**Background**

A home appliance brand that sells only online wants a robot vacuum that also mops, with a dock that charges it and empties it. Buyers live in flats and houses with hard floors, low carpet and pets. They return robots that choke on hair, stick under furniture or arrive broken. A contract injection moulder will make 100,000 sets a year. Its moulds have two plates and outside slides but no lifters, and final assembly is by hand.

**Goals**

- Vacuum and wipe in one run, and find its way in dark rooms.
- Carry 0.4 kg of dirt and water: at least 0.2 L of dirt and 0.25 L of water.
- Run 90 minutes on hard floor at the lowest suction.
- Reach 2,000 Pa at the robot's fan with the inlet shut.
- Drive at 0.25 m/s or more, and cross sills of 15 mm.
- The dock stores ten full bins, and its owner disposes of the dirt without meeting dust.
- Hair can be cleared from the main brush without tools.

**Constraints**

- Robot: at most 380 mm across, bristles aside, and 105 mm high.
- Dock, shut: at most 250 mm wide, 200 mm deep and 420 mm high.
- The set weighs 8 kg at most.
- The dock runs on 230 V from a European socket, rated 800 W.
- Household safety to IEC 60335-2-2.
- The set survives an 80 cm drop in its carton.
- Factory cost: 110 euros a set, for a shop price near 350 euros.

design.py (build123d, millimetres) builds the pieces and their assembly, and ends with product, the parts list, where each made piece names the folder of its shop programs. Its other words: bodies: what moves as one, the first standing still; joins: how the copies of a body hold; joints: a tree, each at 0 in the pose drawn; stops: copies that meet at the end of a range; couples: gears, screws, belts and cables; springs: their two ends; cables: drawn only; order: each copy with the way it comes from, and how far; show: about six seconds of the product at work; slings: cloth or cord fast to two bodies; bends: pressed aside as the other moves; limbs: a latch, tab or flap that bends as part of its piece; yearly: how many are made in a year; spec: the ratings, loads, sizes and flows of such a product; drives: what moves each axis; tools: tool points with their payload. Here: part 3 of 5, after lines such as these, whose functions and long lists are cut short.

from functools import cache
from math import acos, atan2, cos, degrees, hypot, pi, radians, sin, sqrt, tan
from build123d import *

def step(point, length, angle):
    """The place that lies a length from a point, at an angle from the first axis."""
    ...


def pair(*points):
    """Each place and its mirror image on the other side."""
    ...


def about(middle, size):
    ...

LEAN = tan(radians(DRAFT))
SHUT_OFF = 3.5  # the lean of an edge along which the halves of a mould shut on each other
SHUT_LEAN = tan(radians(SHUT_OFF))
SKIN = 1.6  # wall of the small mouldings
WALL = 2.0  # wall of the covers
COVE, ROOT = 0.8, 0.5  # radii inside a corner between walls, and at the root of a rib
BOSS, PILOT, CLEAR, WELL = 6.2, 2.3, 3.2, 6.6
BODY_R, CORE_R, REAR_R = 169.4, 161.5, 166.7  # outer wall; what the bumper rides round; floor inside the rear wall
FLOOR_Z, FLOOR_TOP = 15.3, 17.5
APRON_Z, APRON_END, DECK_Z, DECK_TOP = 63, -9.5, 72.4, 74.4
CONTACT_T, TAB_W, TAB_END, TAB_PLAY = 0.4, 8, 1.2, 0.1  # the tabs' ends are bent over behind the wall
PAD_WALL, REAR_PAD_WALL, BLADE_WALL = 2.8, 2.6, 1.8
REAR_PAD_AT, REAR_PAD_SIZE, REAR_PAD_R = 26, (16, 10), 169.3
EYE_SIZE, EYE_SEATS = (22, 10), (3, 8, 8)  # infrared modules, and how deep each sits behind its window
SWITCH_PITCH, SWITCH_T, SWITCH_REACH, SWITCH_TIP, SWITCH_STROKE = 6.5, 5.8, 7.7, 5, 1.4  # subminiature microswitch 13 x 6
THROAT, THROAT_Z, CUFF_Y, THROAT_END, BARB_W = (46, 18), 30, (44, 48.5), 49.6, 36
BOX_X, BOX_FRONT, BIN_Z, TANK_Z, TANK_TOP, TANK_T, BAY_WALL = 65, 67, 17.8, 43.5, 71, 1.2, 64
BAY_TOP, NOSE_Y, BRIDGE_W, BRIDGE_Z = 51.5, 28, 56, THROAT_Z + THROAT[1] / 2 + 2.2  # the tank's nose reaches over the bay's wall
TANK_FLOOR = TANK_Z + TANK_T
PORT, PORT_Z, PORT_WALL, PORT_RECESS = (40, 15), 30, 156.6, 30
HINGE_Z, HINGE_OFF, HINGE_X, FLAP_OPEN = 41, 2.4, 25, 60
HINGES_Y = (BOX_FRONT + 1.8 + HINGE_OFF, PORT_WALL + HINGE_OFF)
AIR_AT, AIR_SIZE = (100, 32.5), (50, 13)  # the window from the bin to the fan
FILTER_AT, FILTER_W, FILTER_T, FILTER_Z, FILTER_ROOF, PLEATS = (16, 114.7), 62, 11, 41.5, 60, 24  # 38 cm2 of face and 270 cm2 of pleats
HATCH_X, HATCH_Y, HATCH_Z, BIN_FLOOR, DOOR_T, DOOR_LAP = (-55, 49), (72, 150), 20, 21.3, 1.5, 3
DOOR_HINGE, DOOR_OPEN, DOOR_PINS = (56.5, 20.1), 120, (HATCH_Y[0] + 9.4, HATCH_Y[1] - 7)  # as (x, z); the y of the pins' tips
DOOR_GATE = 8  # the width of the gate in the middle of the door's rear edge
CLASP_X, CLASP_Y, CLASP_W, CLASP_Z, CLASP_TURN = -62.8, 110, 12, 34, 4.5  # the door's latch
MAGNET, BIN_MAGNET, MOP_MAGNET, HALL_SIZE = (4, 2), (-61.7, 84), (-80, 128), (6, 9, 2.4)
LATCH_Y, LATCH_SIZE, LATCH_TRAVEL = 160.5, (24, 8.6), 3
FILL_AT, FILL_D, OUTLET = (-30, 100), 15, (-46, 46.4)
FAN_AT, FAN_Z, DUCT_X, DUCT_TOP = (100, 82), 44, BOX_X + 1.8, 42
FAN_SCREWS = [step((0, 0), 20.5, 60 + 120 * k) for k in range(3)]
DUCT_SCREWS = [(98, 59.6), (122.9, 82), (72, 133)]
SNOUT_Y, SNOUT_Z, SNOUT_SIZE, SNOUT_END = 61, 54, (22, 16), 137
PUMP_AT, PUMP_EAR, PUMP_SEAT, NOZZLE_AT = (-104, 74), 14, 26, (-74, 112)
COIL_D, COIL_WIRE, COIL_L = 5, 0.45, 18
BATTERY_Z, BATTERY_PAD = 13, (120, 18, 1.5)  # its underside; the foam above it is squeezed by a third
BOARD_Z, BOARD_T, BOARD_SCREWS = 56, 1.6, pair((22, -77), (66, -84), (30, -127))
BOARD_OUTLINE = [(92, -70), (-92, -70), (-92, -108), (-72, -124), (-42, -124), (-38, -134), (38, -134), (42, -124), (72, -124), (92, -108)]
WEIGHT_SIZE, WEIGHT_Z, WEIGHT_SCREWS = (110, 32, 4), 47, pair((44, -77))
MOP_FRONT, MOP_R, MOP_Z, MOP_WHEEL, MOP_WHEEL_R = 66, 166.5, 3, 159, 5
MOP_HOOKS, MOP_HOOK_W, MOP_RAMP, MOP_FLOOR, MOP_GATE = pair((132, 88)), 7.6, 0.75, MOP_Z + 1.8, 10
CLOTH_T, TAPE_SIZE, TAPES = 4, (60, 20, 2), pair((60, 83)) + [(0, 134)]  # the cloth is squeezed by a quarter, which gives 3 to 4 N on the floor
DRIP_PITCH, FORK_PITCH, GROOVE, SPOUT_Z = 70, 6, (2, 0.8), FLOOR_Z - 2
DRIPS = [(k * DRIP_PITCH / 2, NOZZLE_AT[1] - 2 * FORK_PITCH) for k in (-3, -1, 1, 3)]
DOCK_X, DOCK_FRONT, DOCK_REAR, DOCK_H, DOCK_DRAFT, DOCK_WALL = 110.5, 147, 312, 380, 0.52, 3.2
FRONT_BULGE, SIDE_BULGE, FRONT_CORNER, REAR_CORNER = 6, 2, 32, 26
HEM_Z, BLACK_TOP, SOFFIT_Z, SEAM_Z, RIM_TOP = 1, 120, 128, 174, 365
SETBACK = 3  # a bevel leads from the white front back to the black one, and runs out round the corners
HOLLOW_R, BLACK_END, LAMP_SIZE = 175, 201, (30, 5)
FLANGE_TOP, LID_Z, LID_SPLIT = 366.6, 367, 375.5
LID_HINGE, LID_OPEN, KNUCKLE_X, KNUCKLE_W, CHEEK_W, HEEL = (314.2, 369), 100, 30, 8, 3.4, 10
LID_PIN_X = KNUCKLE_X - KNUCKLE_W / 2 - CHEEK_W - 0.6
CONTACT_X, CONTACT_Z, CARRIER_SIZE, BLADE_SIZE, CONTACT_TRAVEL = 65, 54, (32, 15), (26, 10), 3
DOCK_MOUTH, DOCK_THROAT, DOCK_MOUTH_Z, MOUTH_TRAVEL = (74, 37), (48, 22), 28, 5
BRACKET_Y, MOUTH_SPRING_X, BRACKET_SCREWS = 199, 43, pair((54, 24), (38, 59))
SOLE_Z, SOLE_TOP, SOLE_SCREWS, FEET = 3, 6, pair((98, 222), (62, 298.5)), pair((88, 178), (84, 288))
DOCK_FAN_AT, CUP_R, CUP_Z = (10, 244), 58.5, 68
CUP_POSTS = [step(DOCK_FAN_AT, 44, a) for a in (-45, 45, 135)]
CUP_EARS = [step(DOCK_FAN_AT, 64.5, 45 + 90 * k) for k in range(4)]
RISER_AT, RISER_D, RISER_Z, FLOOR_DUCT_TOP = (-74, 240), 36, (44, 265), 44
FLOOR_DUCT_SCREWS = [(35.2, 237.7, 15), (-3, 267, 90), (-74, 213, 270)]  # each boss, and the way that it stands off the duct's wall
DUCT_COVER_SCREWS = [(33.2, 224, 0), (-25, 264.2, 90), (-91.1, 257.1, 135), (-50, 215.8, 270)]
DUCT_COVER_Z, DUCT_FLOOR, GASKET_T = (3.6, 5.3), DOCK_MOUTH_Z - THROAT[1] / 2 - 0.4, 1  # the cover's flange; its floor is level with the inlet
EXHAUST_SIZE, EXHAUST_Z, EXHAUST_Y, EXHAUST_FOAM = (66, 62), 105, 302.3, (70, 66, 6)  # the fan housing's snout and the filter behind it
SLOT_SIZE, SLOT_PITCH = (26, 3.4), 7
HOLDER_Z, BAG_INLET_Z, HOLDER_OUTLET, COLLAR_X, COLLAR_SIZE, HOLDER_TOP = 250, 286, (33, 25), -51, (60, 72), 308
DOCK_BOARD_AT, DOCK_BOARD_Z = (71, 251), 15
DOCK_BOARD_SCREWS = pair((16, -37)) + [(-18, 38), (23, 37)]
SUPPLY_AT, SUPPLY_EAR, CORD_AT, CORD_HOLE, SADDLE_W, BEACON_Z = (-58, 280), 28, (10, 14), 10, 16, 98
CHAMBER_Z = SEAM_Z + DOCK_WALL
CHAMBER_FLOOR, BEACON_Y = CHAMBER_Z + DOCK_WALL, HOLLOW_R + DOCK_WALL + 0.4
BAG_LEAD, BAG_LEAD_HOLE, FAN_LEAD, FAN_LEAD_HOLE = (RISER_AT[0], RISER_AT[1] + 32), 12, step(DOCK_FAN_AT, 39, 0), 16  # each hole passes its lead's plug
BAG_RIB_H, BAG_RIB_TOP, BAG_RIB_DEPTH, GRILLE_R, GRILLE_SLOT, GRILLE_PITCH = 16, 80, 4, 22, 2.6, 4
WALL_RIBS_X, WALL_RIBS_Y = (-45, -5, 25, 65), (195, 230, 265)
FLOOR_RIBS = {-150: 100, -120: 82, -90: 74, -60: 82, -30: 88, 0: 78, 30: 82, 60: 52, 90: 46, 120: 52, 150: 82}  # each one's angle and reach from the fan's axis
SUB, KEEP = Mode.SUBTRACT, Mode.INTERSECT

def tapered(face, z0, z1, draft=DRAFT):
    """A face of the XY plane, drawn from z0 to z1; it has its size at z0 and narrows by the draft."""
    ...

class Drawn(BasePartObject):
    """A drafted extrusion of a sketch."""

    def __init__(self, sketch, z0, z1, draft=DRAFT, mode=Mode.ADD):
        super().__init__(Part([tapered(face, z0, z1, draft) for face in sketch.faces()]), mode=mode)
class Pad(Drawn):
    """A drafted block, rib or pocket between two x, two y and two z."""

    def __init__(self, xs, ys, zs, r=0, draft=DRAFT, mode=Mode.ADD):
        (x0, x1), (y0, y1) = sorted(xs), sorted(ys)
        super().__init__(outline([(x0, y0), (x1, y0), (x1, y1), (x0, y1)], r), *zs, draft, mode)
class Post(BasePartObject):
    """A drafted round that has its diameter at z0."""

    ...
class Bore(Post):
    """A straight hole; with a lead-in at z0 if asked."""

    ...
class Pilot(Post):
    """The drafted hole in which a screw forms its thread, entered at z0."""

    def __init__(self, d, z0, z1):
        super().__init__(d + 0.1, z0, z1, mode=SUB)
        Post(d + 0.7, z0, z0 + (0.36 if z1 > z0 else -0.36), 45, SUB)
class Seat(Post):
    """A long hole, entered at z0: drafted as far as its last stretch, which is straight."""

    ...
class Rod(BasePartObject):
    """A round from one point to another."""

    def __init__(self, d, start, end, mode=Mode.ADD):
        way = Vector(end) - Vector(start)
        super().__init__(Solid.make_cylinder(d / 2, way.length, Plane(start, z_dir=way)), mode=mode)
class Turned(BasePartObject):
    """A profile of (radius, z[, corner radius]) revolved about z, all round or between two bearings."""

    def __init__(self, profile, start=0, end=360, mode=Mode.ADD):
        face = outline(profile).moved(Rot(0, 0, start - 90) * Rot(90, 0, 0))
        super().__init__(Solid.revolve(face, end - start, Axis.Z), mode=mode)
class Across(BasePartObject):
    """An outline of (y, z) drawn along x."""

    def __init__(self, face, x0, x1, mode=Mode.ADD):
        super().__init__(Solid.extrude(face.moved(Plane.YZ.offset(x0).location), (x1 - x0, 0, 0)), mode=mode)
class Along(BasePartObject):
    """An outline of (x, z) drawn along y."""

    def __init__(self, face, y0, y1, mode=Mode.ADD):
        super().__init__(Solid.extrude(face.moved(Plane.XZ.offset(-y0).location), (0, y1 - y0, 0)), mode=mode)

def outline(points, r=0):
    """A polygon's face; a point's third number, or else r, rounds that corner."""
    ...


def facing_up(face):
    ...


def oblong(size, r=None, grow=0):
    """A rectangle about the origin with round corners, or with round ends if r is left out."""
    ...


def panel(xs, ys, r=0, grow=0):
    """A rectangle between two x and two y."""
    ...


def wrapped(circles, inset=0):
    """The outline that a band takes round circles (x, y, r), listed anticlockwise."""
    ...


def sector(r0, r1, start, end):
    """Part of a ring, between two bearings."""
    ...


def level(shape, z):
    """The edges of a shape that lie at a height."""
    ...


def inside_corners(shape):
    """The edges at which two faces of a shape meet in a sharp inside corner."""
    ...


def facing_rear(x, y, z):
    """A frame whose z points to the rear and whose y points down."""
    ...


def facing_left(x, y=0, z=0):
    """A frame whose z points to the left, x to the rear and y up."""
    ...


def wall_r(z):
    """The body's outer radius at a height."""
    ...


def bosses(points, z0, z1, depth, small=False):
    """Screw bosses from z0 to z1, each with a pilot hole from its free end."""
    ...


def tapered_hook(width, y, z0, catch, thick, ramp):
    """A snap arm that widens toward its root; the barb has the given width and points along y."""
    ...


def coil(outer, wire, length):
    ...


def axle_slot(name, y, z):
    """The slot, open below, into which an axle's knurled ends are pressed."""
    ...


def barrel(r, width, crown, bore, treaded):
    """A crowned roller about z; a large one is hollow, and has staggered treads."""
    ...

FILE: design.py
# ---------------------------------------------------------------- bin, tank, air and water


def box_plan(z, inset=0, notch=None, front=BOX_FRONT):
    """The plan of bin and tank at a height; notch is the half width and the y of a recess in the rear."""
    inset += (z - BIN_Z) * LEAN
    with BuildSketch() as plan:
        Circle(wall_r(BIN_Z) - inset)
        with Locations((0, front + inset)):
            Rectangle(2 * (BOX_X - inset), 200, align=(Align.CENTER, Align.MIN), mode=KEEP)
        fillet(plan.vertices().sort_by(Axis.Y)[:2], 4 - inset)  # leads past the duct's seal
        if notch:
            with Locations((0, notch[1])):
                Rectangle(2 * notch[0], 30, align=(Align.CENTER, Align.MIN), mode=SUB)
    return plan.sketch


def port_cut(y0, y1):
    return tapered(oblong(PORT, 3), y0, y1, 0).moved(facing_rear(0, 0, PORT_Z))


def air_cut(x0, x1):
    return tapered(oblong(AIR_SIZE, 2), x0, x1, 0).moved(facing_left(0, *AIR_AT))


def filter_plan(grow=0):
    return oblong((FILTER_W, FILTER_W), 2, grow).moved(Pos(*FILTER_AT))


def under_filter(grow=0):
    """The way of the steel that forms the filter's seat from below."""
    wide = FILTER_W + 5.8 + 2 * ((FILTER_Z - HATCH_Z) * SHUT_LEAN + grow)
    with BuildPart() as steel:
        Pad(about(FILTER_AT[0], wide), about(FILTER_AT[1], wide), (HATCH_Z, FILTER_Z), draft=SHUT_OFF)
        Pad((-BOX_X, HATCH_X[1] + 0.4 + grow), (0, BODY_R), (HATCH_Z, FILTER_Z), mode=KEEP)
    return steel.part


def door_pin_holes(d, length=30):
    x, z = DOOR_HINGE
    return [Solid.make_cylinder(d / 2, length, Plane((x, y, z), z_dir=(0, way, 0))) for y, way in zip(DOOR_PINS, (-1, 1))]


def make_dust_bin():
    """The lower storey of the box: inlet in front, emptying port behind, door below, the filter's seat above, and the clean air's channel at the left"""
    floor, channel_floor, hinge_x, well = BIN_Z + SKIN, 24.4, DOOR_HINGE[0], about(CLASP_Y, CLASP_W + 1.4)
    with BuildPart() as room:
        Drawn(box_plan(TANK_Z, 1.3, (PORT_RECESS + 1.3, PORT_WALL - 1.6)), TANK_Z, BIN_FLOOR)
        Pad((HATCH_X[1], HATCH_X[1] + 2.4), (60, 175), (BIN_FLOOR, TANK_Z), mode=SUB)
        Pad((HATCH_X[1] + 1, BOX_X), (HATCH_Y[0] - 1.4, HATCH_Y[1] + 1.4), (BIN_FLOOR, channel_floor), mode=SUB)
        Pad(about(hinge_x, 3.6), (60, 175), (BIN_FLOOR, DOOR_HINGE[1] + 2.1), draft=0, mode=SUB)
        Pad((-BOX_X, HATCH_X[0] - 1.6), about(CLASP_Y, CLASP_W + 4.8), (BIN_FLOOR, TANK_Z), mode=SUB)
    with BuildPart() as bin_:
        Drawn(box_plan(BIN_Z), BIN_Z, TANK_Z)
        add(room.part, mode=SUB)
        corners = inside_corners(bin_)
        fillet(level(corners, channel_floor) + corners.filter_by(lambda edge: edge.bounding_box().max.Z > TANK_Z - 1), COVE)
        fillet(level(inside_corners(bin_), BIN_FLOOR), ROOT)
        add(room.part & Pad(about(0, 2 * HINGE_X), (BOX_FRONT, HATCH_Y[0]), (BIN_Z, PORT_Z), mode=Mode.PRIVATE), mode=SUB)  # the inlet flap's seat stays flat
        Pad((-PORT_RECESS, PORT_RECESS), (PORT_WALL - 0.25, 175), (TANK_Z, floor), mode=SUB)
        fillet(inside_corners(bin_).filter_by(lambda edge: edge.center().Y > PORT_WALL - 1 and abs(edge.center().X) < PORT_RECESS + 0.1), ROOT)
        # hatch, the door's rebate, the room of its knuckles, and the well and sill of its latch
        Drawn(panel(HATCH_X, HATCH_Y, 2), HATCH_Z, BIN_FLOOR + ROOT, 0, SUB)
        Drawn(panel((HATCH_X[0], hinge_x - 3.3 - DOOR_LAP), HATCH_Y, 0, DOOR_LAP + 0.3), BIN_Z, HATCH_Z, 0, SUB)
        fillet(level(inside_corners(bin_), HATCH_Z), ROOT)
        Pad(about(0, DOOR_GATE + 4), about(HATCH_Y[1] + DOOR_LAP + 0.5, 1), (BIN_Z, HATCH_Z), 0.4, 0, SUB)  # room for the vestige of the door's gate
        Pad((hinge_x - 3.6, BOX_X - 1.8), HATCH_Y, (BIN_Z, channel_floor - 1.4), mode=SUB)
        fillet(level(inside_corners(bin_), channel_floor - 1.4), ROOT)
        ramp = outline([(CLASP_X - 1.1, BIN_Z), (CLASP_X + 5, BIN_Z), (CLASP_X + 5, CLASP_Z), (CLASP_X - 0.2, CLASP_Z)])
        add(Along(ramp, *well, Mode.PRIVATE) & Pad((-BOX_X, HATCH_X[0] - DOOR_LAP - 0.2), well, (BIN_Z, CLASP_Z), mode=Mode.PRIVATE), mode=SUB)
        Pad((-BOX_X - 1, HATCH_X[0] - DOOR_LAP - 0.2), well, (TANK_Z, CLASP_Z), mode=SUB)
        add(door_pin_holes(1.97), mode=SUB)
        with Locations(BIN_MAGNET):
            Bore(MAGNET[0] + 0.05, BIN_Z, BIN_Z + MAGNET[1] + 0.1)
        Drawn(filter_plan(2.8) - filter_plan(), FILTER_Z, TANK_Z, 0)
        add(under_filter(), mode=SUB)
        fillet(level(inside_corners(bin_), FILTER_Z), ROOT)
        for y, z in zip(HINGES_Y, (BIN_FLOOR, floor)):
            for side in (1, -1):
                Pad(about(side * HINGE_X, 2.2), (y - HINGE_OFF - 0.8, y + 3.4), (z, TANK_Z))
            Across(outline([(y - 1.4, TANK_Z), (y - 1.3, HINGE_Z - 1.3, 1.25), (y + 1.3, HINGE_Z - 1.3, 1.25), (y + 1.4, TANK_Z)]), -HINGE_X - 2, HINGE_X + 2, SUB)
        add([port_cut(BOX_FRONT - 1, BOX_FRONT + 3), port_cut(PORT_WALL - 3, PORT_WALL + 1), air_cut(BOX_X - 4, BOX_X + 1)], mode=SUB)
    return bin_.part


def make_bin_door():
    """The bin's floor. It drops open when its latch is pressed, and the filter is then in reach; its edge stops it under the bin"""
    (x, z), top = DOOR_HINGE, BIN_Z + DOOR_T
    r = z - BIN_Z
    edge = x - r * tan(radians(DOOR_OPEN / 2))
    with BuildPart() as door:
        Drawn(panel((HATCH_X[0], edge - DOOR_LAP), HATCH_Y, 0, DOOR_LAP), BIN_Z, top, 0)
        Drawn(panel(HATCH_X, HATCH_Y, 2, -0.4) - panel(HATCH_X, HATCH_Y, 2, -1.6), top, BIN_FLOOR - 0.1, 0)
        knuckle = outline([(edge - 1, BIN_Z), (x + r, BIN_Z, r - 0.1), (x + r, z + r, r - 0.1), (x - r, z + r, r - 0.1), (x - r - 0.05, top), (edge - 1, top)])
        for ys in ((HATCH_Y[0] + 0.3, DOOR_PINS[0]), (DOOR_PINS[1], HATCH_Y[1] - 0.3)):
            Along(knuckle, *ys)
        add(door_pin_holes(2.2), mode=SUB)
        catch = CLASP_Z + 0.05
        arm = [(0, BIN_Z), (6, BIN_Z), (6, top), (1.65, top, 0.8), (1.35, catch + 7), (0.1, catch + 7), (-0.9, catch + 0.6), (-0.9, catch), (-0.18, catch)]
        Along(outline([(CLASP_X + u, *rest) for u, *rest in arm]), *about(CLASP_Y, CLASP_W))
    return door.part


def make_door_seal():
    """Foam round the hatch, squeezed by 30%"""
    with BuildPart() as seal:
        Drawn(panel(HATCH_X, HATCH_Y, 0, DOOR_LAP) - panel(HATCH_X, HATCH_Y, 2), 0, 1, 0)
    return seal.part


def under_nose(grow=0):
    """The room below the tank's nose, whose floor falls toward the outlet."""
    y, z = BOX_FRONT + 0.3 + grow, BAY_TOP + 0.5 + grow
    return Across(outline([(0, TANK_Z), (y + 0.1, TANK_Z), (y, z), (0, z + 1)]), *about(0, 2 * BOX_X + 30), Mode.PRIVATE)


def make_water_tank():
    """The upper storey; its floor is the bin's roof, and arches over the filter to the clean air's channel"""
    floor, (wide, deep) = TANK_FLOOR, LATCH_SIZE
    hood_x, hood_y = FILTER_AT[0] - FILTER_W / 2 - 1, about(FILTER_AT[1], FILTER_W + 2)
    with BuildPart() as water:
        Drawn(box_plan(TANK_TOP, 1.3, (wide / 2 + 2, LATCH_Y - deep / 2 - 2), NOSE_Y), TANK_TOP, floor)
        add(under_nose(1.3), mode=SUB)
        Drawn(panel((hood_x, BOX_X + 9), hood_y, 2, 1.3), floor, FILTER_ROOF + TANK_T, mode=SUB)
        fillet(level(inside_corners(water), FILTER_ROOF + TANK_T), COVE + TANK_T)
    with BuildPart() as tank:
        Drawn(box_plan(TANK_Z, front=NOSE_Y), TANK_Z, TANK_TOP)
        add([under_nose(), water.part], mode=SUB)
        Pad((hood_x, BOX_X - 1.8), hood_y, (TANK_Z, FILTER_ROOF), 2, mode=SUB)
        fillet(inside_corners(tank), COVE)
        Pad(about(0, wide + 1), about(LATCH_Y, deep + 1), (TANK_TOP, floor), mode=SUB)
        Pad(about(0, wide - 4), (LATCH_Y, 175), (TANK_TOP, floor), mode=SUB)
        with Locations((0, LATCH_Y)):
            Post(COIL_D - 1.2, floor, floor + 5, 2)
        with BuildSketch() as lip:  # it locates the bin
            add(box_plan(TANK_Z, 1.45) - box_plan(TANK_Z, 2.6))
            add([oblong((2 * PORT_RECESS + 6, 400), 0), panel((HATCH_X[1] - 1, BOX_X), (0, 200)), panel((-BOX_X, 0), about(CLASP_Y, CLASP_W + 7))], mode=SUB)
        Drawn(lip.sketch, TANK_Z, TANK_Z - 1.2, 0)
        for y in HINGES_Y:  # nibs that keep the flaps' pins down
            for side in (1, -1):
                Pad(about(side * HINGE_X, 1.6), about(y, 2.4), (TANK_Z, HINGE_Z + 1.35), draft=0)
        with Locations(facing_rear(OUTLET[0], BOX_FRONT, OUTLET[1])):
            Post(5.2, 1, -6)
            Bore(2, 3, -6)
            Bore(3, -6, -2)  # seat of the outlet valve
    return tank.part


def make_tank_lid():
    """Welded on; its recess takes the filler plug"""
    top, (wide, deep) = TANK_TOP + TANK_T, LATCH_SIZE
    notch = lambda inset: (wide / 2 + 0.7 + inset, LATCH_Y - deep / 2 - 0.7 - inset)
    with BuildSketch() as lip:
        add(box_plan(TANK_TOP, 1.45, notch(1.45), NOSE_Y))
        fillet(lip.vertices().sort_by(Axis.Y)[-2:], COVE)
        add(box_plan(TANK_TOP, 2.6, notch(2.6), NOSE_Y), mode=SUB)
    with BuildPart() as lid:
        Drawn(box_plan(TANK_TOP, front=NOSE_Y), TANK_TOP, top, 0)
        Drawn(lip.sketch, TANK_TOP, TANK_TOP - 1.5, 0)
        Pad((-8.3, 8.3), about(LATCH_Y - 2.5, 3.4), (TANK_TOP, top), draft=0, mode=SUB)
        with Locations(FILL_AT):
            Post(FILL_D + 11, TANK_TOP, TANK_TOP - 2, 2)
            Post(FILL_D + 8, top, top - 2, 2, SUB)
            Bore(FILL_D, top, TANK_TOP - 2)
    return lid.part


def make_filler_plug():
    """Silicone, squeezed in its hole, with a bead that holds under the lid and a pinhole that vents the tank"""
    r = FILL_D / 2 + 0.25
    with BuildPart() as plug:
        Turned([(0, 1.8), (r + 2.75, 1.8), (r + 2.75, 0), (r, 0), (r, -TANK_T), (r + 0.4, -TANK_T), (r + 0.4, -2), (r - 0.8, -4), (r - 2, -4), (r - 1.9, 0), (0, 0)])
        Bore(0.8, 0, 1.8)
    return plug.part


def make_bin_latch():
    """Pressed down by its ledge, it draws its nose out of the deck"""
    (wide, deep), z0 = LATCH_SIZE, TANK_FLOOR + LATCH_TRAVEL
    with BuildPart() as latch:
        Pad(about(0, wide), about(0, deep), (z0, TANK_TOP))
        Pad(about(0, wide - 3), about(0, COIL_D + 0.7), (z0, TANK_TOP - SKIN), mode=SUB)
        fillet(inside_corners(latch), COVE)
        Pad(about(0, 2.2), about(0, deep - 2), (TANK_TOP - SKIN, TANK_FLOOR + COIL_L))
        Pad(about(0, wide - 5.4), (deep / 2 - 1, 8), (z0, z0 + 2.4), draft=0)
        Across(outline([(-3.9, TANK_TOP), (-3.9, DECK_Z - 0.3), (-1.8, DECK_TOP - 0.6), (-1, DECK_TOP - 0.6), (-0.95, TANK_TOP)]), -8, 8)
    return latch.part


def make_bin_flap():
    """It hangs from its pins (y points down) and shuts toward -z"""
    half, seat = HINGE_X - 1.4, -HINGE_OFF
    with BuildPart() as flap:
        Pad((-half, half), (2.4, HINGE_Z - PORT_Z + PORT[1] / 2 + 1), (seat, seat + 1.4), 1, 0)
        Rod(2.4, (-HINGE_X - 1.8, 0, 0), (HINGE_X + 1.8, 0, 0))
        Pad((-4, 4), (-1.3, 0.2), (0, 0.9), draft=0)  # the gate's land
        Across(outline([(0, 0), (0, -1), (2.4, seat), (4, seat), (4, -1), (1.4, 0.6), (1.3, (TANK_Z - HINGE_Z) / sin(radians(FLAP_OPEN))), (0, (TANK_Z - HINGE_Z) / sin(radians(FLAP_OPEN)))]), *about(0, 2 * TORSION_X - 1))
    return flap.part


TORSION_WIRE, TORSION_R, TORSION_COILS, TORSION_X = 0.3, 1.7, 5, 21
TORSION_LEGS = ((11, -13), (9, 115))  # each leg's length and direction


def torsion_legs():
    """Root and tip of the leg on the flap and of the leg under the tank, in the flap's frame."""
    (long, dip), (short, rise) = TORSION_LEGS
    far = TORSION_X + TORSION_COILS * (TORSION_WIRE + 0.02)
    first, second = step((0, 0), TORSION_R, 90 + dip), step((0, 0), TORSION_R, rise - 90)
    return ((TORSION_X, *first), (TORSION_X, *step(first, long, dip))), ((far, *second), (far, *step(second, short, rise)))


def make_flap_spring():
    """A torsion spring on the flap's pin"""
    (a, b), (c, d) = torsion_legs()
    with BuildPart() as spring:
        Rod(2 * TORSION_R + TORSION_WIRE + 0.04, (a[0] - 0.22, 0, 0), (c[0] + 0.22, 0, 0))
        Rod(2 * TORSION_R - TORSION_WIRE - 0.04, (a[0] - 1, 0, 0), (c[0] + 1, 0, 0), SUB)
        Rod(TORSION_WIRE, a, b)
        Rod(TORSION_WIRE, c, d)
    return spring.part


def fan_duct_plan(inset=0):
    """It keeps clear of the roller's opening, so that there is floor under all of it."""
    y0, y1 = about(AIR_AT[0], AIR_SIZE[0] + 4)
    rear, _, front = [(FAN_AT[0] + x, FAN_AT[1] + y, 6.2) for x, y in FAN_SCREWS]
    return wrapped([(DUCT_X + 3.4, y0 + 0.6, 3.4), front, (FAN_AT[0] + 3, FAN_AT[1], 18), rear, (DUCT_X + 11, y1 - 0.4, 3.4), (DUCT_X + 3.4, y1 - 0.4, 3.4)], inset)


def make_fan_duct():
    """From the bin's window to the fan's eye; the chassis is its floor"""
    with BuildPart() as duct:
        Drawn(fan_duct_plan(), FLOOR_TOP, DUCT_TOP)
        with Locations(*DUCT_SCREWS):
            Post(BOSS + 0.3, FLOOR_TOP, FLOOR_TOP + 10.5)
            Pilot(PILOT, FLOOR_TOP, FLOOR_TOP + 9)
        Drawn(fan_duct_plan(SKIN), FLOOR_TOP, DUCT_TOP - WALL, mode=SUB)
        fillet(level(inside_corners(duct), DUCT_TOP - WALL), COVE)
        with Locations(FAN_AT):
            Bore(28, DUCT_TOP - WALL, DUCT_TOP)
            with Locations(*FAN_SCREWS):
                Bore(3.4, DUCT_TOP - WALL, DUCT_TOP)
        add(air_cut(DUCT_X - 1, DUCT_X + 3), mode=SUB)
    return duct.part


def make_filter_seal():
    """Foam between bin and duct, squeezed by a third"""
    with BuildPart() as seal:
        Drawn(oblong(AIR_SIZE, 0, 3) - oblong(AIR_SIZE, 2), 0, 3, 0)
    return seal.part


def make_fan_seal():
    """Foam under the fan's eye"""
    return coil(35, 3.5, 3)


def exhaust_body(grow):
    wide, high = SNOUT_SIZE
    with BuildPart() as body:
        Drawn(oblong(SNOUT_SIZE, 2, grow), -3, 0, 0)
        loft([oblong(SNOUT_SIZE, 2, grow), oblong((wide + 26, high + 12), 2, grow).moved(Pos(-11, 0, 27))], ruled=True)
    return body.part


def make_exhaust_duct():
    """It spreads the fan's air behind the vent; in the arm's frame at the snout"""
    with BuildPart() as duct:
        add(exhaust_body(SKIN))
        add(exhaust_body(0), mode=SUB)
        Rod(2 * (BODY_R - 3.6), (-SNOUT_Y, -30, -SNOUT_END), (-SNOUT_Y, 30, -SNOUT_END), KEEP)
    return duct.part


def mop_plan(inset=0):
    notch, corner = 151 - inset, step((0, 0), MOP_R - inset, 33.5)
    end = step((0, 0), MOP_R - inset, 76)
    with BuildSketch() as plan:
        with BuildLine():
            Polyline(corner, (141.5 - inset, 83), (135 - inset, 75 + inset / 2), (135 - inset, MOP_FRONT + inset), (0, MOP_FRONT + inset))
            RadiusArc(end, corner, MOP_R - inset)
            Polyline(end, (20 + inset / 2, notch), (0, notch))
            mirror(about=Plane.YZ)
        make_face()
        fillet([v for v in plan.vertices() if abs(v.X) > 1 and v.Y > 80], 9 - inset)
    return plan.sketch


MANIFOLD_GATE = 6


def manifold_plan(grow=0):
    return panel(about(0, 3 * DRIP_PITCH), (DRIPS[0][1], NOZZLE_AT[1]), 0, 3.5 + grow)


def mop_hook_places():
    return [Location((x, y, 0), (0, 0, -90 if x > 0 else 90)) for x, y in MOP_HOOKS]

def make_mop_plate():
    floor, shelf = MOP_FLOOR, FLOOR_Z - 1.8
    with BuildPart() as plate:
        with BuildSketch() as tail:  # the shelf over the mop wheel
            Circle(MOP_R - 0.4)
            with Locations((0, 165)):
                Rectangle(72, 34, mode=KEEP)
        Drawn(tail.sketch, shelf, FLOOR_Z, 0)
        Drawn(mop_plan(), FLOOR_Z, MOP_Z)
        Drawn(mop_plan(1.6), FLOOR_Z, floor, mode=SUB)
        fillet(level(inside_corners(plate), floor), COVE)
        for side in (1, -1):
            Pad((side * 4.3, side * 8.5), about(MOP_WHEEL, 6.4), (shelf, MOP_Z - 0.4))
        axle_slot("Mop wheel axle", MOP_WHEEL, MOP_WHEEL_R)
        seat = lambda grow: manifold_plan(grow) + panel(about(0, MANIFOLD_GATE + 4), (DRIPS[0][1] - 4.1, DRIPS[0][1]), 0, grow)
        Drawn(seat(1.3) - seat(0.1), floor, floor + 1.2, 0)  # locates the manifold, and steps round the vestige of its gate
        with Locations(*DRIPS):
            Bore(1.2, MOP_Z, floor)
        with Locations(*TAPES):  # the tapes lie flush in recesses
            Drawn(oblong(TAPE_SIZE[:2], 2, 1.8), floor, floor + TAPE_SIZE[2], 0)
            Drawn(oblong(TAPE_SIZE[:2], 2, 0.2), MOP_Z, MOP_Z + TAPE_SIZE[2], 0, SUB)
        with Locations(MOP_MAGNET):
            Post(MAGNET[0] + 3, floor, FLOOR_Z - 0.3)
            Post(MAGNET[0], MOP_Z, FLOOR_Z - MAGNET[1] - 2, mode=SUB)
            Bore(MAGNET[0] + 0.05, FLOOR_Z - 0.3, FLOOR_Z - 0.4 - MAGNET[1])
        clip = tapered_hook(MOP_HOOK_W, 1.8, floor, FLOOR_TOP - 0.05, 1.5, MOP_RAMP)
        with Locations(*mop_hook_places()):  # side clips that let go at a pull of 30 N
            Pad((-5, 5), (1.8, 3.7), (MOP_Z, floor), draft=0, mode=SUB)
            add(clip)
    return plate.part


def make_mop_manifold():
    """Welded on the plate, which closes its grooves. They fork twice: the way to each drip hole is equally long, so each gets a quarter of the water"""
    (x, y), (wide, deep) = NOZZLE_AT, GROOVE
    runs = [((x, 0), (y, y)), ((0, 0), (y - FORK_PITCH, y)), ((-DRIP_PITCH, DRIP_PITCH), (y - FORK_PITCH,) * 2)]
    for fork in (-DRIP_PITCH, DRIP_PITCH):
        runs += [((fork, fork), (DRIPS[0][1], y - FORK_PITCH)), (about(fork, DRIP_PITCH), (DRIPS[0][1],) * 2)]
    with BuildPart() as manifold:
        Drawn(manifold_plan(), MOP_FLOOR, MOP_FLOOR + 2.2, 0)
        for xs, ys in runs:
            Drawn(panel(xs, ys, -wide / 2, wide / 2), MOP_FLOOR, MOP_FLOOR + deep, 0, SUB)
        with Locations(NOZZLE_AT):
            Post(6.8, MOP_FLOOR + 2.2, SPOUT_Z)
            Post(2.6, MOP_FLOOR, SPOUT_Z, mode=SUB)
    return manifold.part


def make_nozzle_seal():
    """Closed-cell foam between the manifold and the chassis' nozzle, squeezed by a third"""
    return coil(9, 3, 3)


def make_mop_wheel():
    return barrel(MOP_WHEEL_R, 8, 1.4, 2.2, False)


def make_mop_cloth():
    with BuildPart() as cloth:
        Drawn(mop_plan(2.5), 0, CLOTH_T, 0)
        Pad((-150, 150), (MOP_FRONT, MOP_FRONT + 5), (0, CLOTH_T), draft=0, mode=SUB)
    return cloth.part


def make_battery_pad():
    """Foam that keeps the battery from rattling"""
    with BuildPart() as pad:
        Drawn(oblong(BATTERY_PAD[:2], 2), 0, BATTERY_PAD[2], 0)
    return pad.part


def make_counterweight():
    """It keeps the nose down when the tank is full"""
    with BuildPart() as weight:
        Drawn(oblong(WEIGHT_SIZE[:2], 3), 0, WEIGHT_SIZE[2], 0)
        for places, d in ((WEIGHT_SCREWS, 4), (BOARD_SCREWS[:2], 8)):
            with Locations(*[(x, 0) for x, _ in places]):
                Bore(d, 0, WEIGHT_SIZE[2])
    return weight.part


def board(plan, holes):
    with BuildPart() as bare:
        Drawn(plan, 0, BOARD_T, 0)
        with Locations(*holes):
            Bore(CLEAR, 0, BOARD_T)
    return bare.part


def make_main_board():
    return board(outline(BOARD_OUTLINE), BOARD_SCREWS)


# ---------------------------------------------------------------- dock


@cache
def dock_rim(setback=0):
    """The dock's plan at the rim of its upper shell: four bulged sides with round corners."""
    x, front, rear = DOCK_X - SIDE_BULGE, DOCK_FRONT + FRONT_BULGE, DOCK_REAR - SIDE_BULGE
    with BuildSketch() as plan:
        with BuildLine():
            ThreePointArc((-x, front), (0, DOCK_FRONT), (x, front))
            ThreePointArc((x, rear), (0, DOCK_REAR), (-x, rear))
            for side in (1, -1):
                ThreePointArc((side * x, front), (side * DOCK_X, (front + rear) / 2), (side * x, rear))
        make_face()
        if setback:
            r = (x**2 + FRONT_BULGE**2) / (2 * FRONT_BULGE)
            with Locations((0, DOCK_FRONT + setback + r)):
                Circle(r, mode=KEEP)
        fillet(plan.vertices().sort_by(Axis.Y)[:2], FRONT_CORNER)
        fillet([v for v in plan.vertices() if v.Y > rear - 0.1], REAR_CORNER)
    return facing_up(plan.face())


def shrunk(face, by):
    """A smooth outline of arcs, moved inward."""
    edges = []
    for edge in face.edges():
        inward = lambda t: Vector(0, 0, 1).cross(edge % t)
        way = 1 if face.is_inside(edge @ 0.5 + inward(0.5)) else -1
        edges.append(Edge.make_three_point_arc(*[edge @ t + inward(t) * way * by for t in (0, 0.5, 1)]))
    return facing_up(Face(Wire(edges)))


def dock_inset(z):
    return (RIM_TOP - min(z, RIM_TOP)) * tan(radians(DOCK_DRAFT))


def dock_plan(z, inset=0):
    return shrunk(dock_rim(SETBACK if z <= BLACK_TOP else 0), dock_inset(z) + inset)


def soffit(grow=0):
    """The hollow that the robot backs into, with the slope above it."""
    top = BLACK_TOP + grow
    return Turned([(0, 0), (HOLLOW_R + grow + 1.3, 0), (HOLLOW_R + grow, top), (DOCK_FRONT - 10, top + (SOFFIT_Z - BLACK_TOP) * (HOLLOW_R - DOCK_FRONT + 10) / (HOLLOW_R - DOCK_FRONT)), (0, top + 12)], 120, 240, Mode.PRIVATE)


def lower_shell_body(inset):
    heights = (BLACK_TOP, SOFFIT_Z + 1)
    with BuildPart() as bevel:
        Pad((-120, 120), (100, BLACK_END), heights, draft=0)
        loft([dock_plan(z, inset - 0.3).moved(Pos(0, 0, z)) for z in heights], ruled=True, mode=SUB)
    with BuildPart() as body:
        Drawn(dock_plan(SEAM_Z, inset), SEAM_Z, HEM_Z, DOCK_DRAFT)
        add(bevel.part, mode=SUB)
        add(soffit(inset), mode=SUB)
    return body.part


def rear_openings(y0=DOCK_REAR - 12, y1=DOCK_REAR + 1):
    """The exhaust's slots, and three that air the supply"""
    exhaust = [(x, EXHAUST_Z + (k - 3.5) * SLOT_PITCH) for x in about(DOCK_FAN_AT[0], SLOT_SIZE[0] + 3) for k in range(8)]
    airing = [(SUPPLY_AT[0], DOCK_BOARD_Z + (k + 2) * SLOT_PITCH) for k in range(3)]
    return [tapered(oblong(SLOT_SIZE), y0, y1, 0).moved(facing_rear(x, 0, z)) for x, z in exhaust + airing]


def cord_notch(grow=0):
    """The shell comes down over the sole's saddle and shuts the cord's grip in"""
    (x, z), ys = CORD_AT, (DOCK_REAR - 9, DOCK_REAR)
    with BuildPart() as notch:
        Pad(about(x, SADDLE_W + 0.6 + 2 * grow), ys, (0, z + 0.1 + grow))
        Rod(CORD_HOLE + 2 * grow, (x, ys[0] + 0.5, z), (x, ys[1] - 0.5, z))
    return notch.part


SOLE_SEAT = SOLE_TOP + 2.8


def make_lower_shell():
    with BuildPart() as shell:
        add(lower_shell_body(0))
        add(lower_shell_body(DOCK_WALL), mode=SUB)
        Drawn(outline([(-120, BLACK_END), (-120, 100), (120, 100), (120, BLACK_END)]), 0, BLACK_TOP - 3, 0, SUB)
        Across(outline([(100, 0), (BLACK_END + 1.4, 0), (BLACK_END, BLACK_TOP, 2), (100, BLACK_TOP)]), -120, 120, SUB)
        for k, (x, y) in enumerate(SOLE_SCREWS):
            with Locations(Location((x, y, 0), (0, 0, (0, 180, 90, 90)[k]))):
                Pad((0, 8.2), (-1, 1), (SOLE_SEAT, SOLE_SEAT + 10))
                Post(BOSS + 0.3, SOLE_SEAT, SOLE_SEAT + 11)
                Pilot(PILOT, SOLE_SEAT, SOLE_SEAT + 9.5)
        add(rear_openings() + [cord_notch()], mode=SUB)
    return shell.part


def lamp_y():
    return DOCK_FRONT + dock_inset(SEAM_Z)


LAMP_GATE = 3


def lamp_gate_room(depth, grow=0, mode=Mode.PRIVATE):
    """Room for the vestige of the light guide's gate, behind the shell's face"""
    return Pad(about(0, LAMP_GATE + 3 + 2 * grow), (-LAMP_SIZE[1] - 0.6 - grow, 0), (1.2 - grow, depth), draft=0, mode=mode)


def lid_pin_holes(d, length=30):
    return [Solid.make_cylinder(d / 2, length, Plane((side * LID_PIN_X, *LID_HINGE), z_dir=(side, 0, 0))) for side in (1, -1)]


def hinge_cheek():
    """One of the four cheeks that stand on the shell's rear wall, two to each knuckle of the lid"""
    (y, z), waist, foot = LID_HINGE, RIM_TOP - 1, RIM_TOP - 15
    with BuildPart() as cheek:
        for end in (foot, z + 4):
            Pad(about(0, CHEEK_W), about(y, 12), (waist, end))
        Across(outline([(y - 3.85, foot), (y - 2.5, foot), (y + 3.8, waist), (y + 3.7, z + 3.7, 3.6), (y - 3.7, z + 3.7, 3.6), (y - 3.85, waist)]), *about(0, CHEEK_W + 1), KEEP)
    return cheek.part


def make_upper_shell():
    with BuildPart() as shell:
        Drawn(dock_plan(RIM_TOP), RIM_TOP, SEAM_Z, DOCK_DRAFT)
        chamfer(shell.faces().sort_by(Axis.Z)[0].edges(), 0.4)
        fillet(shell.faces().sort_by(Axis.Z)[-1].edges(), 1)
        Drawn(dock_plan(RIM_TOP, DOCK_WALL), RIM_TOP, CHAMBER_Z, DOCK_DRAFT, SUB)
        fillet(level(inside_corners(shell), CHAMBER_Z), DOCK_WALL / 2)
        Drawn(dock_plan(SEAM_Z, DOCK_WALL + 0.15) - dock_plan(SEAM_Z, DOCK_WALL + 1.8), SEAM_Z, SEAM_Z - 3, 0)  # locating lip
        with Locations(facing_rear(0, lamp_y(), SEAM_Z)):
            Drawn(oblong((LAMP_SIZE[0], 2 * LAMP_SIZE[1]), 2.5), -1, 9, 0, SUB)
            lamp_gate_room(9, mode=SUB)
        for place, d in ((DOCK_FAN_AT, 2 * GRILLE_R), (RISER_AT, RISER_D + 0.6), (BAG_LEAD, BAG_LEAD_HOLE + 5), *((ear, CLEAR) for ear in CUP_EARS)):
            with Locations(place):
                Bore(d, SEAM_Z, CHAMBER_Z)
        with Locations(*pair(*[(x, 0) for x in about(KNUCKLE_X, KNUCKLE_W + CHEEK_W + 0.4)])):
            add(hinge_cheek())
        add(lid_pin_holes(2.92), mode=SUB)
    return shell.part


def make_light_guide():
    """In the frame that faces the rear, on the shell's face."""
    wide, high = LAMP_SIZE
    with BuildPart() as guide:
        Drawn(oblong((wide, 2 * high), 2.5), 0.1, 3, 0)
        Pad((-wide, wide), (0, high + 1), (0, 4), draft=0, mode=SUB)
        for side in (1, -1):  # cheeks that grip the lamp
            Pad((side * 6, side * 8), (-high + 0.5, -0.3), (3, 6), draft=0)
    return guide.part


def black_plan(inset=0):
    with BuildSketch() as plan:
        add(dock_plan(BLACK_TOP))
        Circle(HOLLOW_R, mode=SUB)
        fillet([v for v in plan.vertices() if abs(hypot(v.X, v.Y) - HOLLOW_R) < 0.01], 14)
    return shrunk(facing_up(plan.face()), inset)


def black_body(inset):
    return tapered(black_plan(inset), BLACK_TOP, 0, DOCK_DRAFT)


SPRING_FOOT = BRACKET_Y - COIL_L
SLEEVE_END, FLANGE_Y = SPRING_FOOT - 4, SPRING_FOOT - WALL


def make_black_front():
    """Hollow for the robot's back; it is drawn from its mould along y."""
    edges = outline([(100, HEM_Z + 1.2), (BLACK_END + 1.3, HEM_Z), (BLACK_END - 0.1, BLACK_TOP - 0.05, 2), (100, BLACK_TOP - 1.25)])
    with BuildPart() as front:
        with Locations(*[facing_rear(x, 0, CONTACT_Z) for x in (CONTACT_X, -CONTACT_X)]):  # sleeves of the contacts
            Drawn(oblong(CARRIER_SIZE, grow=2.3), DOCK_FRONT, SLEEVE_END)
        for x, z in BRACKET_SCREWS:
            with Locations(facing_rear(x, 0, z)):
                Post(BOSS + 0.7, DOCK_FRONT + 15, BRACKET_Y)
        with Locations(facing_rear(0, 0, BEACON_Z)):  # socket of the beacon
            Drawn(oblong(EYE_SIZE, 0, 1.6), HOLLOW_R, BEACON_Y + 3)
            Drawn(oblong(EYE_SIZE, 0, 0.1), BEACON_Y, BEACON_Y + 3, 0, SUB)
        for side in (1, -1):  # the mouth's stops
            with Locations(facing_rear(side * MOUTH_SPRING_X, 0, DOCK_MOUTH_Z)):
                for v in (-7, 7):
                    Pad((-1.2, 1.2), about(v, 5), (DOCK_FRONT + 15, FLANGE_Y))
        add(Pad((-120, 120), (100, 320), (0, BLACK_TOP), draft=0, mode=Mode.PRIVATE) - black_body(DOCK_WALL - 0.5), mode=SUB)
        add((black_body(0) - black_body(DOCK_WALL)) & Across(edges, -120, 120, Mode.PRIVATE))
        with Locations(*[facing_rear(x, 0, CONTACT_Z) for x in (CONTACT_X, -CONTACT_X)]):
            Drawn(oblong(CARRIER_SIZE, grow=0.5), DOCK_FRONT, SLEEVE_END + 1, mode=SUB)
        with Locations(facing_rear(0, 0, DOCK_MOUTH_Z)):
            Drawn(oblong(DOCK_MOUTH, 7, 1.2), HOLLOW_R - 8, HOLLOW_R + 5, mode=SUB)
        for x, z in BRACKET_SCREWS:
            with Locations(facing_rear(x, 0, z)):
                Pilot(PILOT, BRACKET_Y, BRACKET_Y - 22)
    return front.part


BLADE_Y = (REAR_PAD_R + 2 * CONTACT_T - CONTACT_X * sin(radians(REAR_PAD_AT))) / cos(radians(REAR_PAD_AT))
BLADE_SEAT = Location((0, 0, BLADE_Y), (0, 180 + REAR_PAD_AT, 0))  # in the carrier's frame


def make_contact_carrier():
    """Its slanted face meets the robot's round back; z is the dock's y."""
    with BuildPart() as carrier:
        Drawn(oblong(CARRIER_SIZE), SLEEVE_END, DOCK_FRONT)
        Drawn(oblong(CARRIER_SIZE, grow=1.6), SLEEVE_END, SLEEVE_END + SKIN, 0)  # stop flange
        room = Drawn(oblong(CARRIER_SIZE, grow=-1.4), SLEEVE_END + SKIN, DOCK_FRONT, mode=Mode.PRIVATE)
        add(room - Pad((-40, 40), (-20, 20), (-BLADE_WALL, 30), draft=0, mode=Mode.PRIVATE).moved(BLADE_SEAT), mode=SUB)
        with Locations((-9, 0)):  # the spring's seat and peg
            Post(4.6, BLADE_Y, SPRING_FOOT, 0.5)
            Post(3.4, SPRING_FOOT, SPRING_FOOT + 5, 2)
        with Locations(BLADE_SEAT):
            Pad((-40, 40), (-20, 20), (0, 30), draft=0, mode=SUB)
        Pad(about(0.3, TAB_W + 0.8), about(0, BLADE_SIZE[1] + TAB_PLAY), (BLADE_Y - 4, BLADE_Y + 5), draft=0, mode=SUB)
    return carrier.part


def make_front_bracket():
    """It takes the four springs and the bellows' neck; in the frame that faces the rear"""
    with BuildPart() as bracket:
        Pad((-84, 84), (-66, -SOLE_TOP - 0.3), (0, 2.2), 3, 0)
        with Locations((0, -DOCK_MOUTH_Z)):
            Drawn(oblong(THROAT, 3, 1.17), 0, 2.2, 0, SUB)
        for side in (1, -1):
            with Locations((side * MOUTH_SPRING_X, -DOCK_MOUTH_Z)):
                Post(3.9, 0, -COIL_L - 5, 0.5)
                for v in (-8, 8):
                    Pad((-1.2, 1.2), about(v, 4), (0, MOUTH_TRAVEL - COIL_L))
            with Locations((side * CONTACT_X, -CONTACT_Z)):
                with Locations((side * -9, 0)):
                    Post(3.6, 0, -5, 2)
                for v in (-8.2, 8.2):
                    Pad((-4, 4), about(v, 2), (0, SLEEVE_END + SKIN + CONTACT_TRAVEL - BRACKET_Y))
                with Locations((side * 5, 0)):
                    Bore(6, 0, 2.2)
        with Locations(*[(x, -z) for x, z in BRACKET_SCREWS]):
            Bore(CLEAR, 0, 2.2)
    return bracket.part


def make_dock_mouth():
    """A rubber funnel whose face is curved to the robot; z is the dock's y."""
    face_r, neck = BODY_R + 0.1, BODY_R + 6
    hollow = lambda r: Rod(2 * r, (0, -30, 0), (0, 30, 0), Mode.PRIVATE)
    def funnel(grow):
        with BuildPart() as passage:
            Drawn(oblong(DOCK_THROAT, 3, grow + 4.5), face_r - 9, neck - 6.5, 0)
            Drawn(oblong(DOCK_THROAT, 3, grow + 4.5), neck - 6.5, neck, degrees(atan2(4.4, 6.5)))
            Drawn(oblong(DOCK_THROAT, 3, grow + 0.1), neck, FLANGE_Y, 0)
        return passage.part
    with BuildPart() as mouth:
        Drawn(oblong(DOCK_MOUTH, 7), FLANGE_Y, face_r - 8)
        add(hollow(face_r), mode=SUB)
        add(Drawn(oblong(DOCK_MOUTH, 7, -2), FLANGE_Y, face_r - 8, mode=Mode.PRIVATE) - hollow(face_r + 3.5) - funnel(1.8), mode=SUB)
        add(funnel(0), mode=SUB)
    return mouth.part


def make_mouth_carrier():
    """It slides on the bracket's two pins; z is the dock's y"""
    end = BRACKET_Y - 12
    with BuildPart() as carrier:
        Drawn(oblong((2 * MOUTH_SPRING_X + 9, DOCK_MOUTH[1]), 7), FLANGE_Y, SPRING_FOOT, 0)
        Drawn(oblong(DOCK_MOUTH, 7, -1.6) - oblong(DOCK_MOUTH, 7, -2.9), FLANGE_Y, FLANGE_Y - 3, 0)  # the mouth is stretched over this rim
        Drawn(oblong(THROAT, 3, 0.3), SPRING_FOOT, end)
        fillet(inside_corners(carrier), ROOT)
        Drawn(oblong(THROAT, 3, -1.4), FLANGE_Y, end, mode=SUB)
        with Locations(*pair((MOUTH_SPRING_X, 0))):
            Bore(3.9, FLANGE_Y, SPRING_FOOT)
    return carrier.part


def dock_board_screws():
    return [(DOCK_BOARD_AT[0] + x, DOCK_BOARD_AT[1] + y) for x, y in DOCK_BOARD_SCREWS]


def supply_ears():
    return [(SUPPLY_AT[0] + side * SUPPLY_EAR, SUPPLY_AT[1]) for side in (1, -1)]


def make_sole_plate():
    """It carries the duct, the boards and the fan's housing"""
    with BuildPart() as sole:
        Drawn(black_plan(DOCK_WALL + 1.4), SOLE_Z, SOLE_TOP, 0)
        flats = sole.part.bounding_box().size.X - 1  # the corners locate the plate, and the gate's vestige clears the shell
        Pad(about(0, flats), (DOCK_FRONT, DOCK_REAR), (SOLE_Z, SOLE_TOP), draft=0, mode=KEEP)
        with Locations(*SOLE_SCREWS, *[place[:2] for place in FLOOR_DUCT_SCREWS]):
            Post(10.4, SOLE_TOP, SOLE_SEAT, 0)
            Post(WELL, SOLE_Z, SOLE_SEAT - WALL, 3, SUB)
            Bore(CLEAR, SOLE_Z, SOLE_SEAT)
        with Locations(*CUP_POSTS):
            Post(11.4, SOLE_TOP, CUP_Z - 12)
            Post(BOSS + 0.3, CUP_Z - 12, CUP_Z)
            Post(7.4, SOLE_Z, CUP_Z - 14, mode=SUB)
            Pilot(PILOT, CUP_Z, CUP_Z - 12)
        bosses(dock_board_screws() + supply_ears(), SOLE_TOP, DOCK_BOARD_Z, 10)
        for x, z in BRACKET_SCREWS[:2]:
            Pad(about(x, 14), (BRACKET_Y + 2.2, BRACKET_Y + 4.6), (SOLE_TOP, z + 5))
            Across(outline([(BRACKET_Y, z + 6), (BRACKET_Y, z - 1.6), (BRACKET_Y + 6, z - 1.6), (BRACKET_Y + 6, z + 6)]), *about(x, CLEAR), SUB)
        Drawn(duct_cover_plan(0.6), SOLE_Z, SOLE_SEAT, 0, SUB)  # it clears the vestige of the cover's gate
        # the saddle of the cord's grip
        (x, z), outside = CORD_AT, DOCK_REAR - dock_inset(SOLE_Z)
        Pad(about(x, SADDLE_W), (outside - 6, outside), (SOLE_Z, SOLE_TOP), draft=0)
        Pad(about(x, SADDLE_W), (outside - 3, outside), (SOLE_TOP, z))
        Rod(CORD_HOLE, (x, outside - 4, z), (x, outside + 1, z), SUB)
    return sole.part


DUCT_MOUTH_Y = BRACKET_Y + 2.9


def floor_duct_plan(inset=0):
    (x, y), r, half = RISER_AT, RISER_D / 2 + 2, THROAT[0] / 2 + 6
    corners = [(-half + inset, DUCT_MOUTH_Y + inset, 0), (half - inset, DUCT_MOUTH_Y + inset, 0), (half - inset, y + r - inset, 30 - inset), (x - r + inset, y + r - inset, r - inset), (x - r + inset, y - r + inset, r - inset), (-half + inset, y - r + inset, 8 + inset)]
    return outline(corners)


def floor_duct_window(y0, y1):
    return tapered(oblong(THROAT, 3), y0, y1, 0).moved(facing_rear(0, 0, DOCK_MOUTH_Z))


def make_floor_duct():
    """From the bellows round to the riser; a cover in the sole is its floor"""
    with BuildPart() as duct:
        Drawn(floor_duct_plan(), SOLE_TOP, FLOOR_DUCT_TOP)
        with Locations(RISER_AT):
            Post(RISER_D + 3.2, FLOOR_DUCT_TOP, FLOOR_DUCT_TOP + 6)
        for places, seat in ((FLOOR_DUCT_SCREWS, SOLE_SEAT), (DUCT_COVER_SCREWS, DUCT_COVER_Z[1])):
            with Locations(*[Location((x, y, 0), (0, 0, way)) for x, y, way in places]):
                Pad((-9, 0), (-1.1, 1.1), (max(seat, SOLE_TOP), seat + 10))
                Post(BOSS + 0.3, seat, seat + 11)
                Pilot(PILOT, seat, seat + 9.5)
        Drawn(floor_duct_plan(WALL), SOLE_TOP, FLOOR_DUCT_TOP - WALL, mode=SUB)
        fillet(level(inside_corners(duct), FLOOR_DUCT_TOP - WALL), COVE)
        with Locations(RISER_AT):
            Bore(RISER_D - 4, FLOOR_DUCT_TOP - WALL, FLOOR_DUCT_TOP, 0.8)
            Seat(RISER_D + 0.1, FLOOR_DUCT_TOP + 6, FLOOR_DUCT_TOP, 2.5)
        add(floor_duct_window(DUCT_MOUTH_Y - 1, DUCT_MOUTH_Y + 4), mode=SUB)
    return duct.part


def duct_cover_plan(grow=0):
    with BuildSketch() as plan:
        add(floor_duct_plan(-2 - grow))
        with Locations(*[place[:2] for place in DUCT_COVER_SCREWS]):
            Circle(4 + grow)
    return plan.sketch


def duct_floor(inset):
    """It leaves the air a section like the riser's, and rises under the riser to lift the grit."""
    x, z = RISER_AT[0] + 8, DUCT_FLOOR - inset
    with BuildPart() as floor:
        Drawn(floor_duct_plan(WALL + 0.35 + inset), DUCT_COVER_Z[0], FLOOR_DUCT_TOP)
        Along(outline([(-DOCK_X, 0), (DOCK_X, 0), (DOCK_X, z), (x - 0.27 * inset, z, 20 + inset), step((x - 0.27 * inset, z), 45, 150)]), DOCK_FRONT, DOCK_REAR, KEEP)
    return floor.part


def make_duct_cover():
    """It is unscrewed from below to clear a clog"""
    with BuildPart() as cover:
        Drawn(duct_cover_plan(), *DUCT_COVER_Z, 0)
        add(duct_floor(0))
        fillet(inside_corners(cover), ROOT)
        add(duct_floor(1.8), mode=SUB)
        fillet(inside_corners(cover), COVE)
        with Locations(*[place[:2] for place in DUCT_COVER_SCREWS]):
            Bore(CLEAR, *DUCT_COVER_Z)
    return cover.part


def make_duct_gasket():
    """Closed-cell foam, squeezed by 30%"""
    with BuildPart() as gasket:
        Drawn(floor_duct_plan(-0.8) - floor_duct_plan(WALL + 0.3 - ROOT), 0, GASKET_T, 0)
    return gasket.part


def make_riser():
    """A length of extruded tube"""
    return coil(RISER_D, WALL, RISER_Z[1] - RISER_Z[0])


def cup_room():
    return Post(2 * (CUP_R - DOCK_WALL), SEAM_Z, CUP_Z + DOCK_WALL, mode=Mode.PRIVATE)


def make_fan_housing():
    """A cup about the fan's axis; all its air leaves by a snout at the rear, and none reaches the boards"""
    local = lambda points: [(x - DOCK_FAN_AT[0], y - DOCK_FAN_AT[1]) for x, y in points]
    floor, mouth = CUP_Z + DOCK_WALL, EXHAUST_Y - DOCK_FAN_AT[1]
    with BuildPart() as cup:
        Post(2 * CUP_R, SEAM_Z, CUP_Z)
        with PolarLocations(0, 4, 45):
            Pad((CUP_R - 3, CUP_R + 11), (-6, 6), (SEAM_Z, SEAM_Z - DOCK_WALL), 1)
        with Locations(*local(CUP_EARS)):
            Post(BOSS + 0.3, SEAM_Z - DOCK_WALL, SEAM_Z - 12.5)
            Pilot(PILOT, SEAM_Z, SEAM_Z - 11)
        with Locations(facing_rear(0, 0, EXHAUST_Z)):
            Drawn(oblong(EXHAUST_SIZE, 4), mouth - 18, mouth)
            Drawn(oblong(EXHAUST_SIZE, 4, -2.4), mouth, mouth - 18, mode=SUB)
        add(cup_room(), mode=SUB)
        Turned([(20, floor), (22, floor), (21.8, floor + 6), (20.2, floor + 6)])
        with Locations(*local([FAN_LEAD])):
            Bore(FAN_LEAD_HOLE, CUP_Z, floor)
        with Locations(*local(CUP_POSTS)):
            Bore(CLEAR, CUP_Z, floor)
    return cup.part


def make_exhaust_filter():
    """Fine open-cell foam that keeps back the brushes' carbon; the snout squeezes its rim by a third"""
    with BuildPart() as foam:
        Drawn(oblong(EXHAUST_FOAM[:2], 4), 0, EXHAUST_FOAM[2], 0)
    return foam.part


DOCK_FAN_Z = (CUP_Z + DOCK_WALL + 3.6, SEAM_Z - 5)


def make_fan_foot():
    """The rubber cup under the motor's bearing"""
    with BuildPart() as foot:
        Turned([(0, 0), (20, 0), (20.2, 6), (20, 8.6), (15, 8.6), (15, 3.6), (0, 3.6)])
    return foot.part


def make_fan_ring():
    """The soft ring, 40 Shore A, stretched over the fan's head, which it centres; its bead is squeezed by a fifth and seals the eye"""
    with BuildPart() as ring:
        Turned([(23, 2.5), (23, 0), (52.5, 0), (52.5, -9), (CUP_R - DOCK_WALL - 0.15, -9), (CUP_R - DOCK_WALL, 2.5), (27, 2.5), (25.4, 5.7), (24.6, 5.7)])
    return ring.part


PAD_FOAM = (70, 90, 10)


def make_sound_pad():
    with BuildPart() as pad:
        Drawn(oblong(PAD_FOAM[:2], 4), 0, PAD_FOAM[2], 0)
    return pad.part


CHAMBER_INSET, SCREEN_R = 8, 32


def make_bag_chamber():
    """The tub in which the bag lies; its flange shows as the step under the lid."""
    inside = CHAMBER_INSET + DOCK_WALL
    with BuildPart() as room:  # ribs hold the bag off floor and walls, and the air runs between them to the fan
        Drawn(dock_plan(RIM_TOP, inside), FLANGE_TOP, CHAMBER_FLOOR, DOCK_DRAFT)
        fillet(level(room, CHAMBER_FLOOR), DOCK_WALL / 2)
        for xs, ys in [(about(x, 2.6), (DOCK_FRONT, DOCK_REAR)) for x in WALL_RIBS_X] + [((0, DOCK_X), about(y, 2.6)) for y in WALL_RIBS_Y]:
            Pad(xs, ys, (CHAMBER_FLOOR, CHAMBER_FLOOR + BAG_RIB_TOP), draft=DOCK_DRAFT, mode=SUB)
        Drawn(dock_plan(RIM_TOP, inside + BAG_RIB_DEPTH), FLANGE_TOP, CHAMBER_FLOOR, DOCK_DRAFT)
        for angle, reach in FLOOR_RIBS.items():
            with Locations(Location((*DOCK_FAN_AT, 0), (0, 0, angle))):
                Pad((SCREEN_R + 4, reach), (-1, 1), (CHAMBER_FLOOR, CHAMBER_FLOOR + BAG_RIB_H), mode=SUB)
    with BuildSketch() as grille:  # no finger passes it to the fan
        for r in [GRILLE_R - k * GRILLE_PITCH for k in range(5)]:
            Circle(r)
            Circle(r - GRILLE_SLOT, mode=SUB)
        with PolarLocations(0, 3, angular_range=180):
            Rectangle(2 * GRILLE_R + 2, SKIN, mode=SUB)
    with BuildPart() as chamber:
        Drawn(dock_plan(RIM_TOP, CHAMBER_INSET), FLANGE_TOP, CHAMBER_Z, DOCK_DRAFT)
        Drawn(dock_plan(RIM_TOP, DOCK_WALL + 0.2), FLANGE_TOP, FLANGE_TOP - 2.8, 0)
        fillet(inside_corners(chamber), DOCK_WALL / 2)
        add(room.part, mode=SUB)
        with Locations(RISER_AT):
            Post(RISER_D + 4, CHAMBER_FLOOR, CHAMBER_FLOOR + 6)
            Post(RISER_D + 0.3, CHAMBER_Z, CHAMBER_FLOOR + 6, mode=SUB)
        with Locations(DOCK_FAN_AT):
            Turned([(SCREEN_R, CHAMBER_FLOOR), (SCREEN_R + 1.6, CHAMBER_FLOOR), (SCREEN_R + 1.5, CHAMBER_FLOOR + 3), (SCREEN_R, CHAMBER_FLOOR + 3)])
            Drawn(grille.sketch, CHAMBER_FLOOR, CHAMBER_Z, mode=SUB)
        for place, d in ((BAG_LEAD, BAG_LEAD_HOLE), *((ear, CLEAR) for ear in CUP_EARS)):
            with Locations(place):
                Bore(d, CHAMBER_Z, CHAMBER_FLOOR)
    return chamber.part


def under_screen(grow=0):
    return Turned([(0, 0), (SCREEN_R - 2 + grow, 0), (SCREEN_R - 2.7 + grow, 11.4 + grow, 1.4 + grow), (0, 11.4 + grow)], mode=Mode.PRIVATE)


def make_fan_screen():
    """A cage over the foam, open at the top and all round; it lifts off, so that the foam can be washed"""
    with BuildPart() as screen:
        Turned([(0, 0), (SCREEN_R - 0.4, 0), (SCREEN_R - 1.2, 13, 3), (0, 13)])
        add(under_screen(), mode=SUB)
        Drawn(Sketch([sector(8, SCREEN_R + 1, a + 5, a + 25) for a in range(0, 360, 30)]), 13, 3.5, mode=SUB)
    return screen.part


def make_motor_filter():
    """Open-cell foam under the screen"""
    with BuildPart() as foam:
        Post(2 * SCREEN_R - 5.4, 0, 10, 0)
    return foam.part


BAG_SWITCH = Location((COLLAR_X - RISER_AT[0] - SWITCH_REACH + SWITCH_STROKE, 0, HOLDER_TOP + 4), (0, 0, -90))  # in the holder's frame


def holder_outlet(end):
    return tapered(oblong(HOLDER_OUTLET, 3), end, 0).moved(facing_left(0, 0, BAG_INLET_Z))
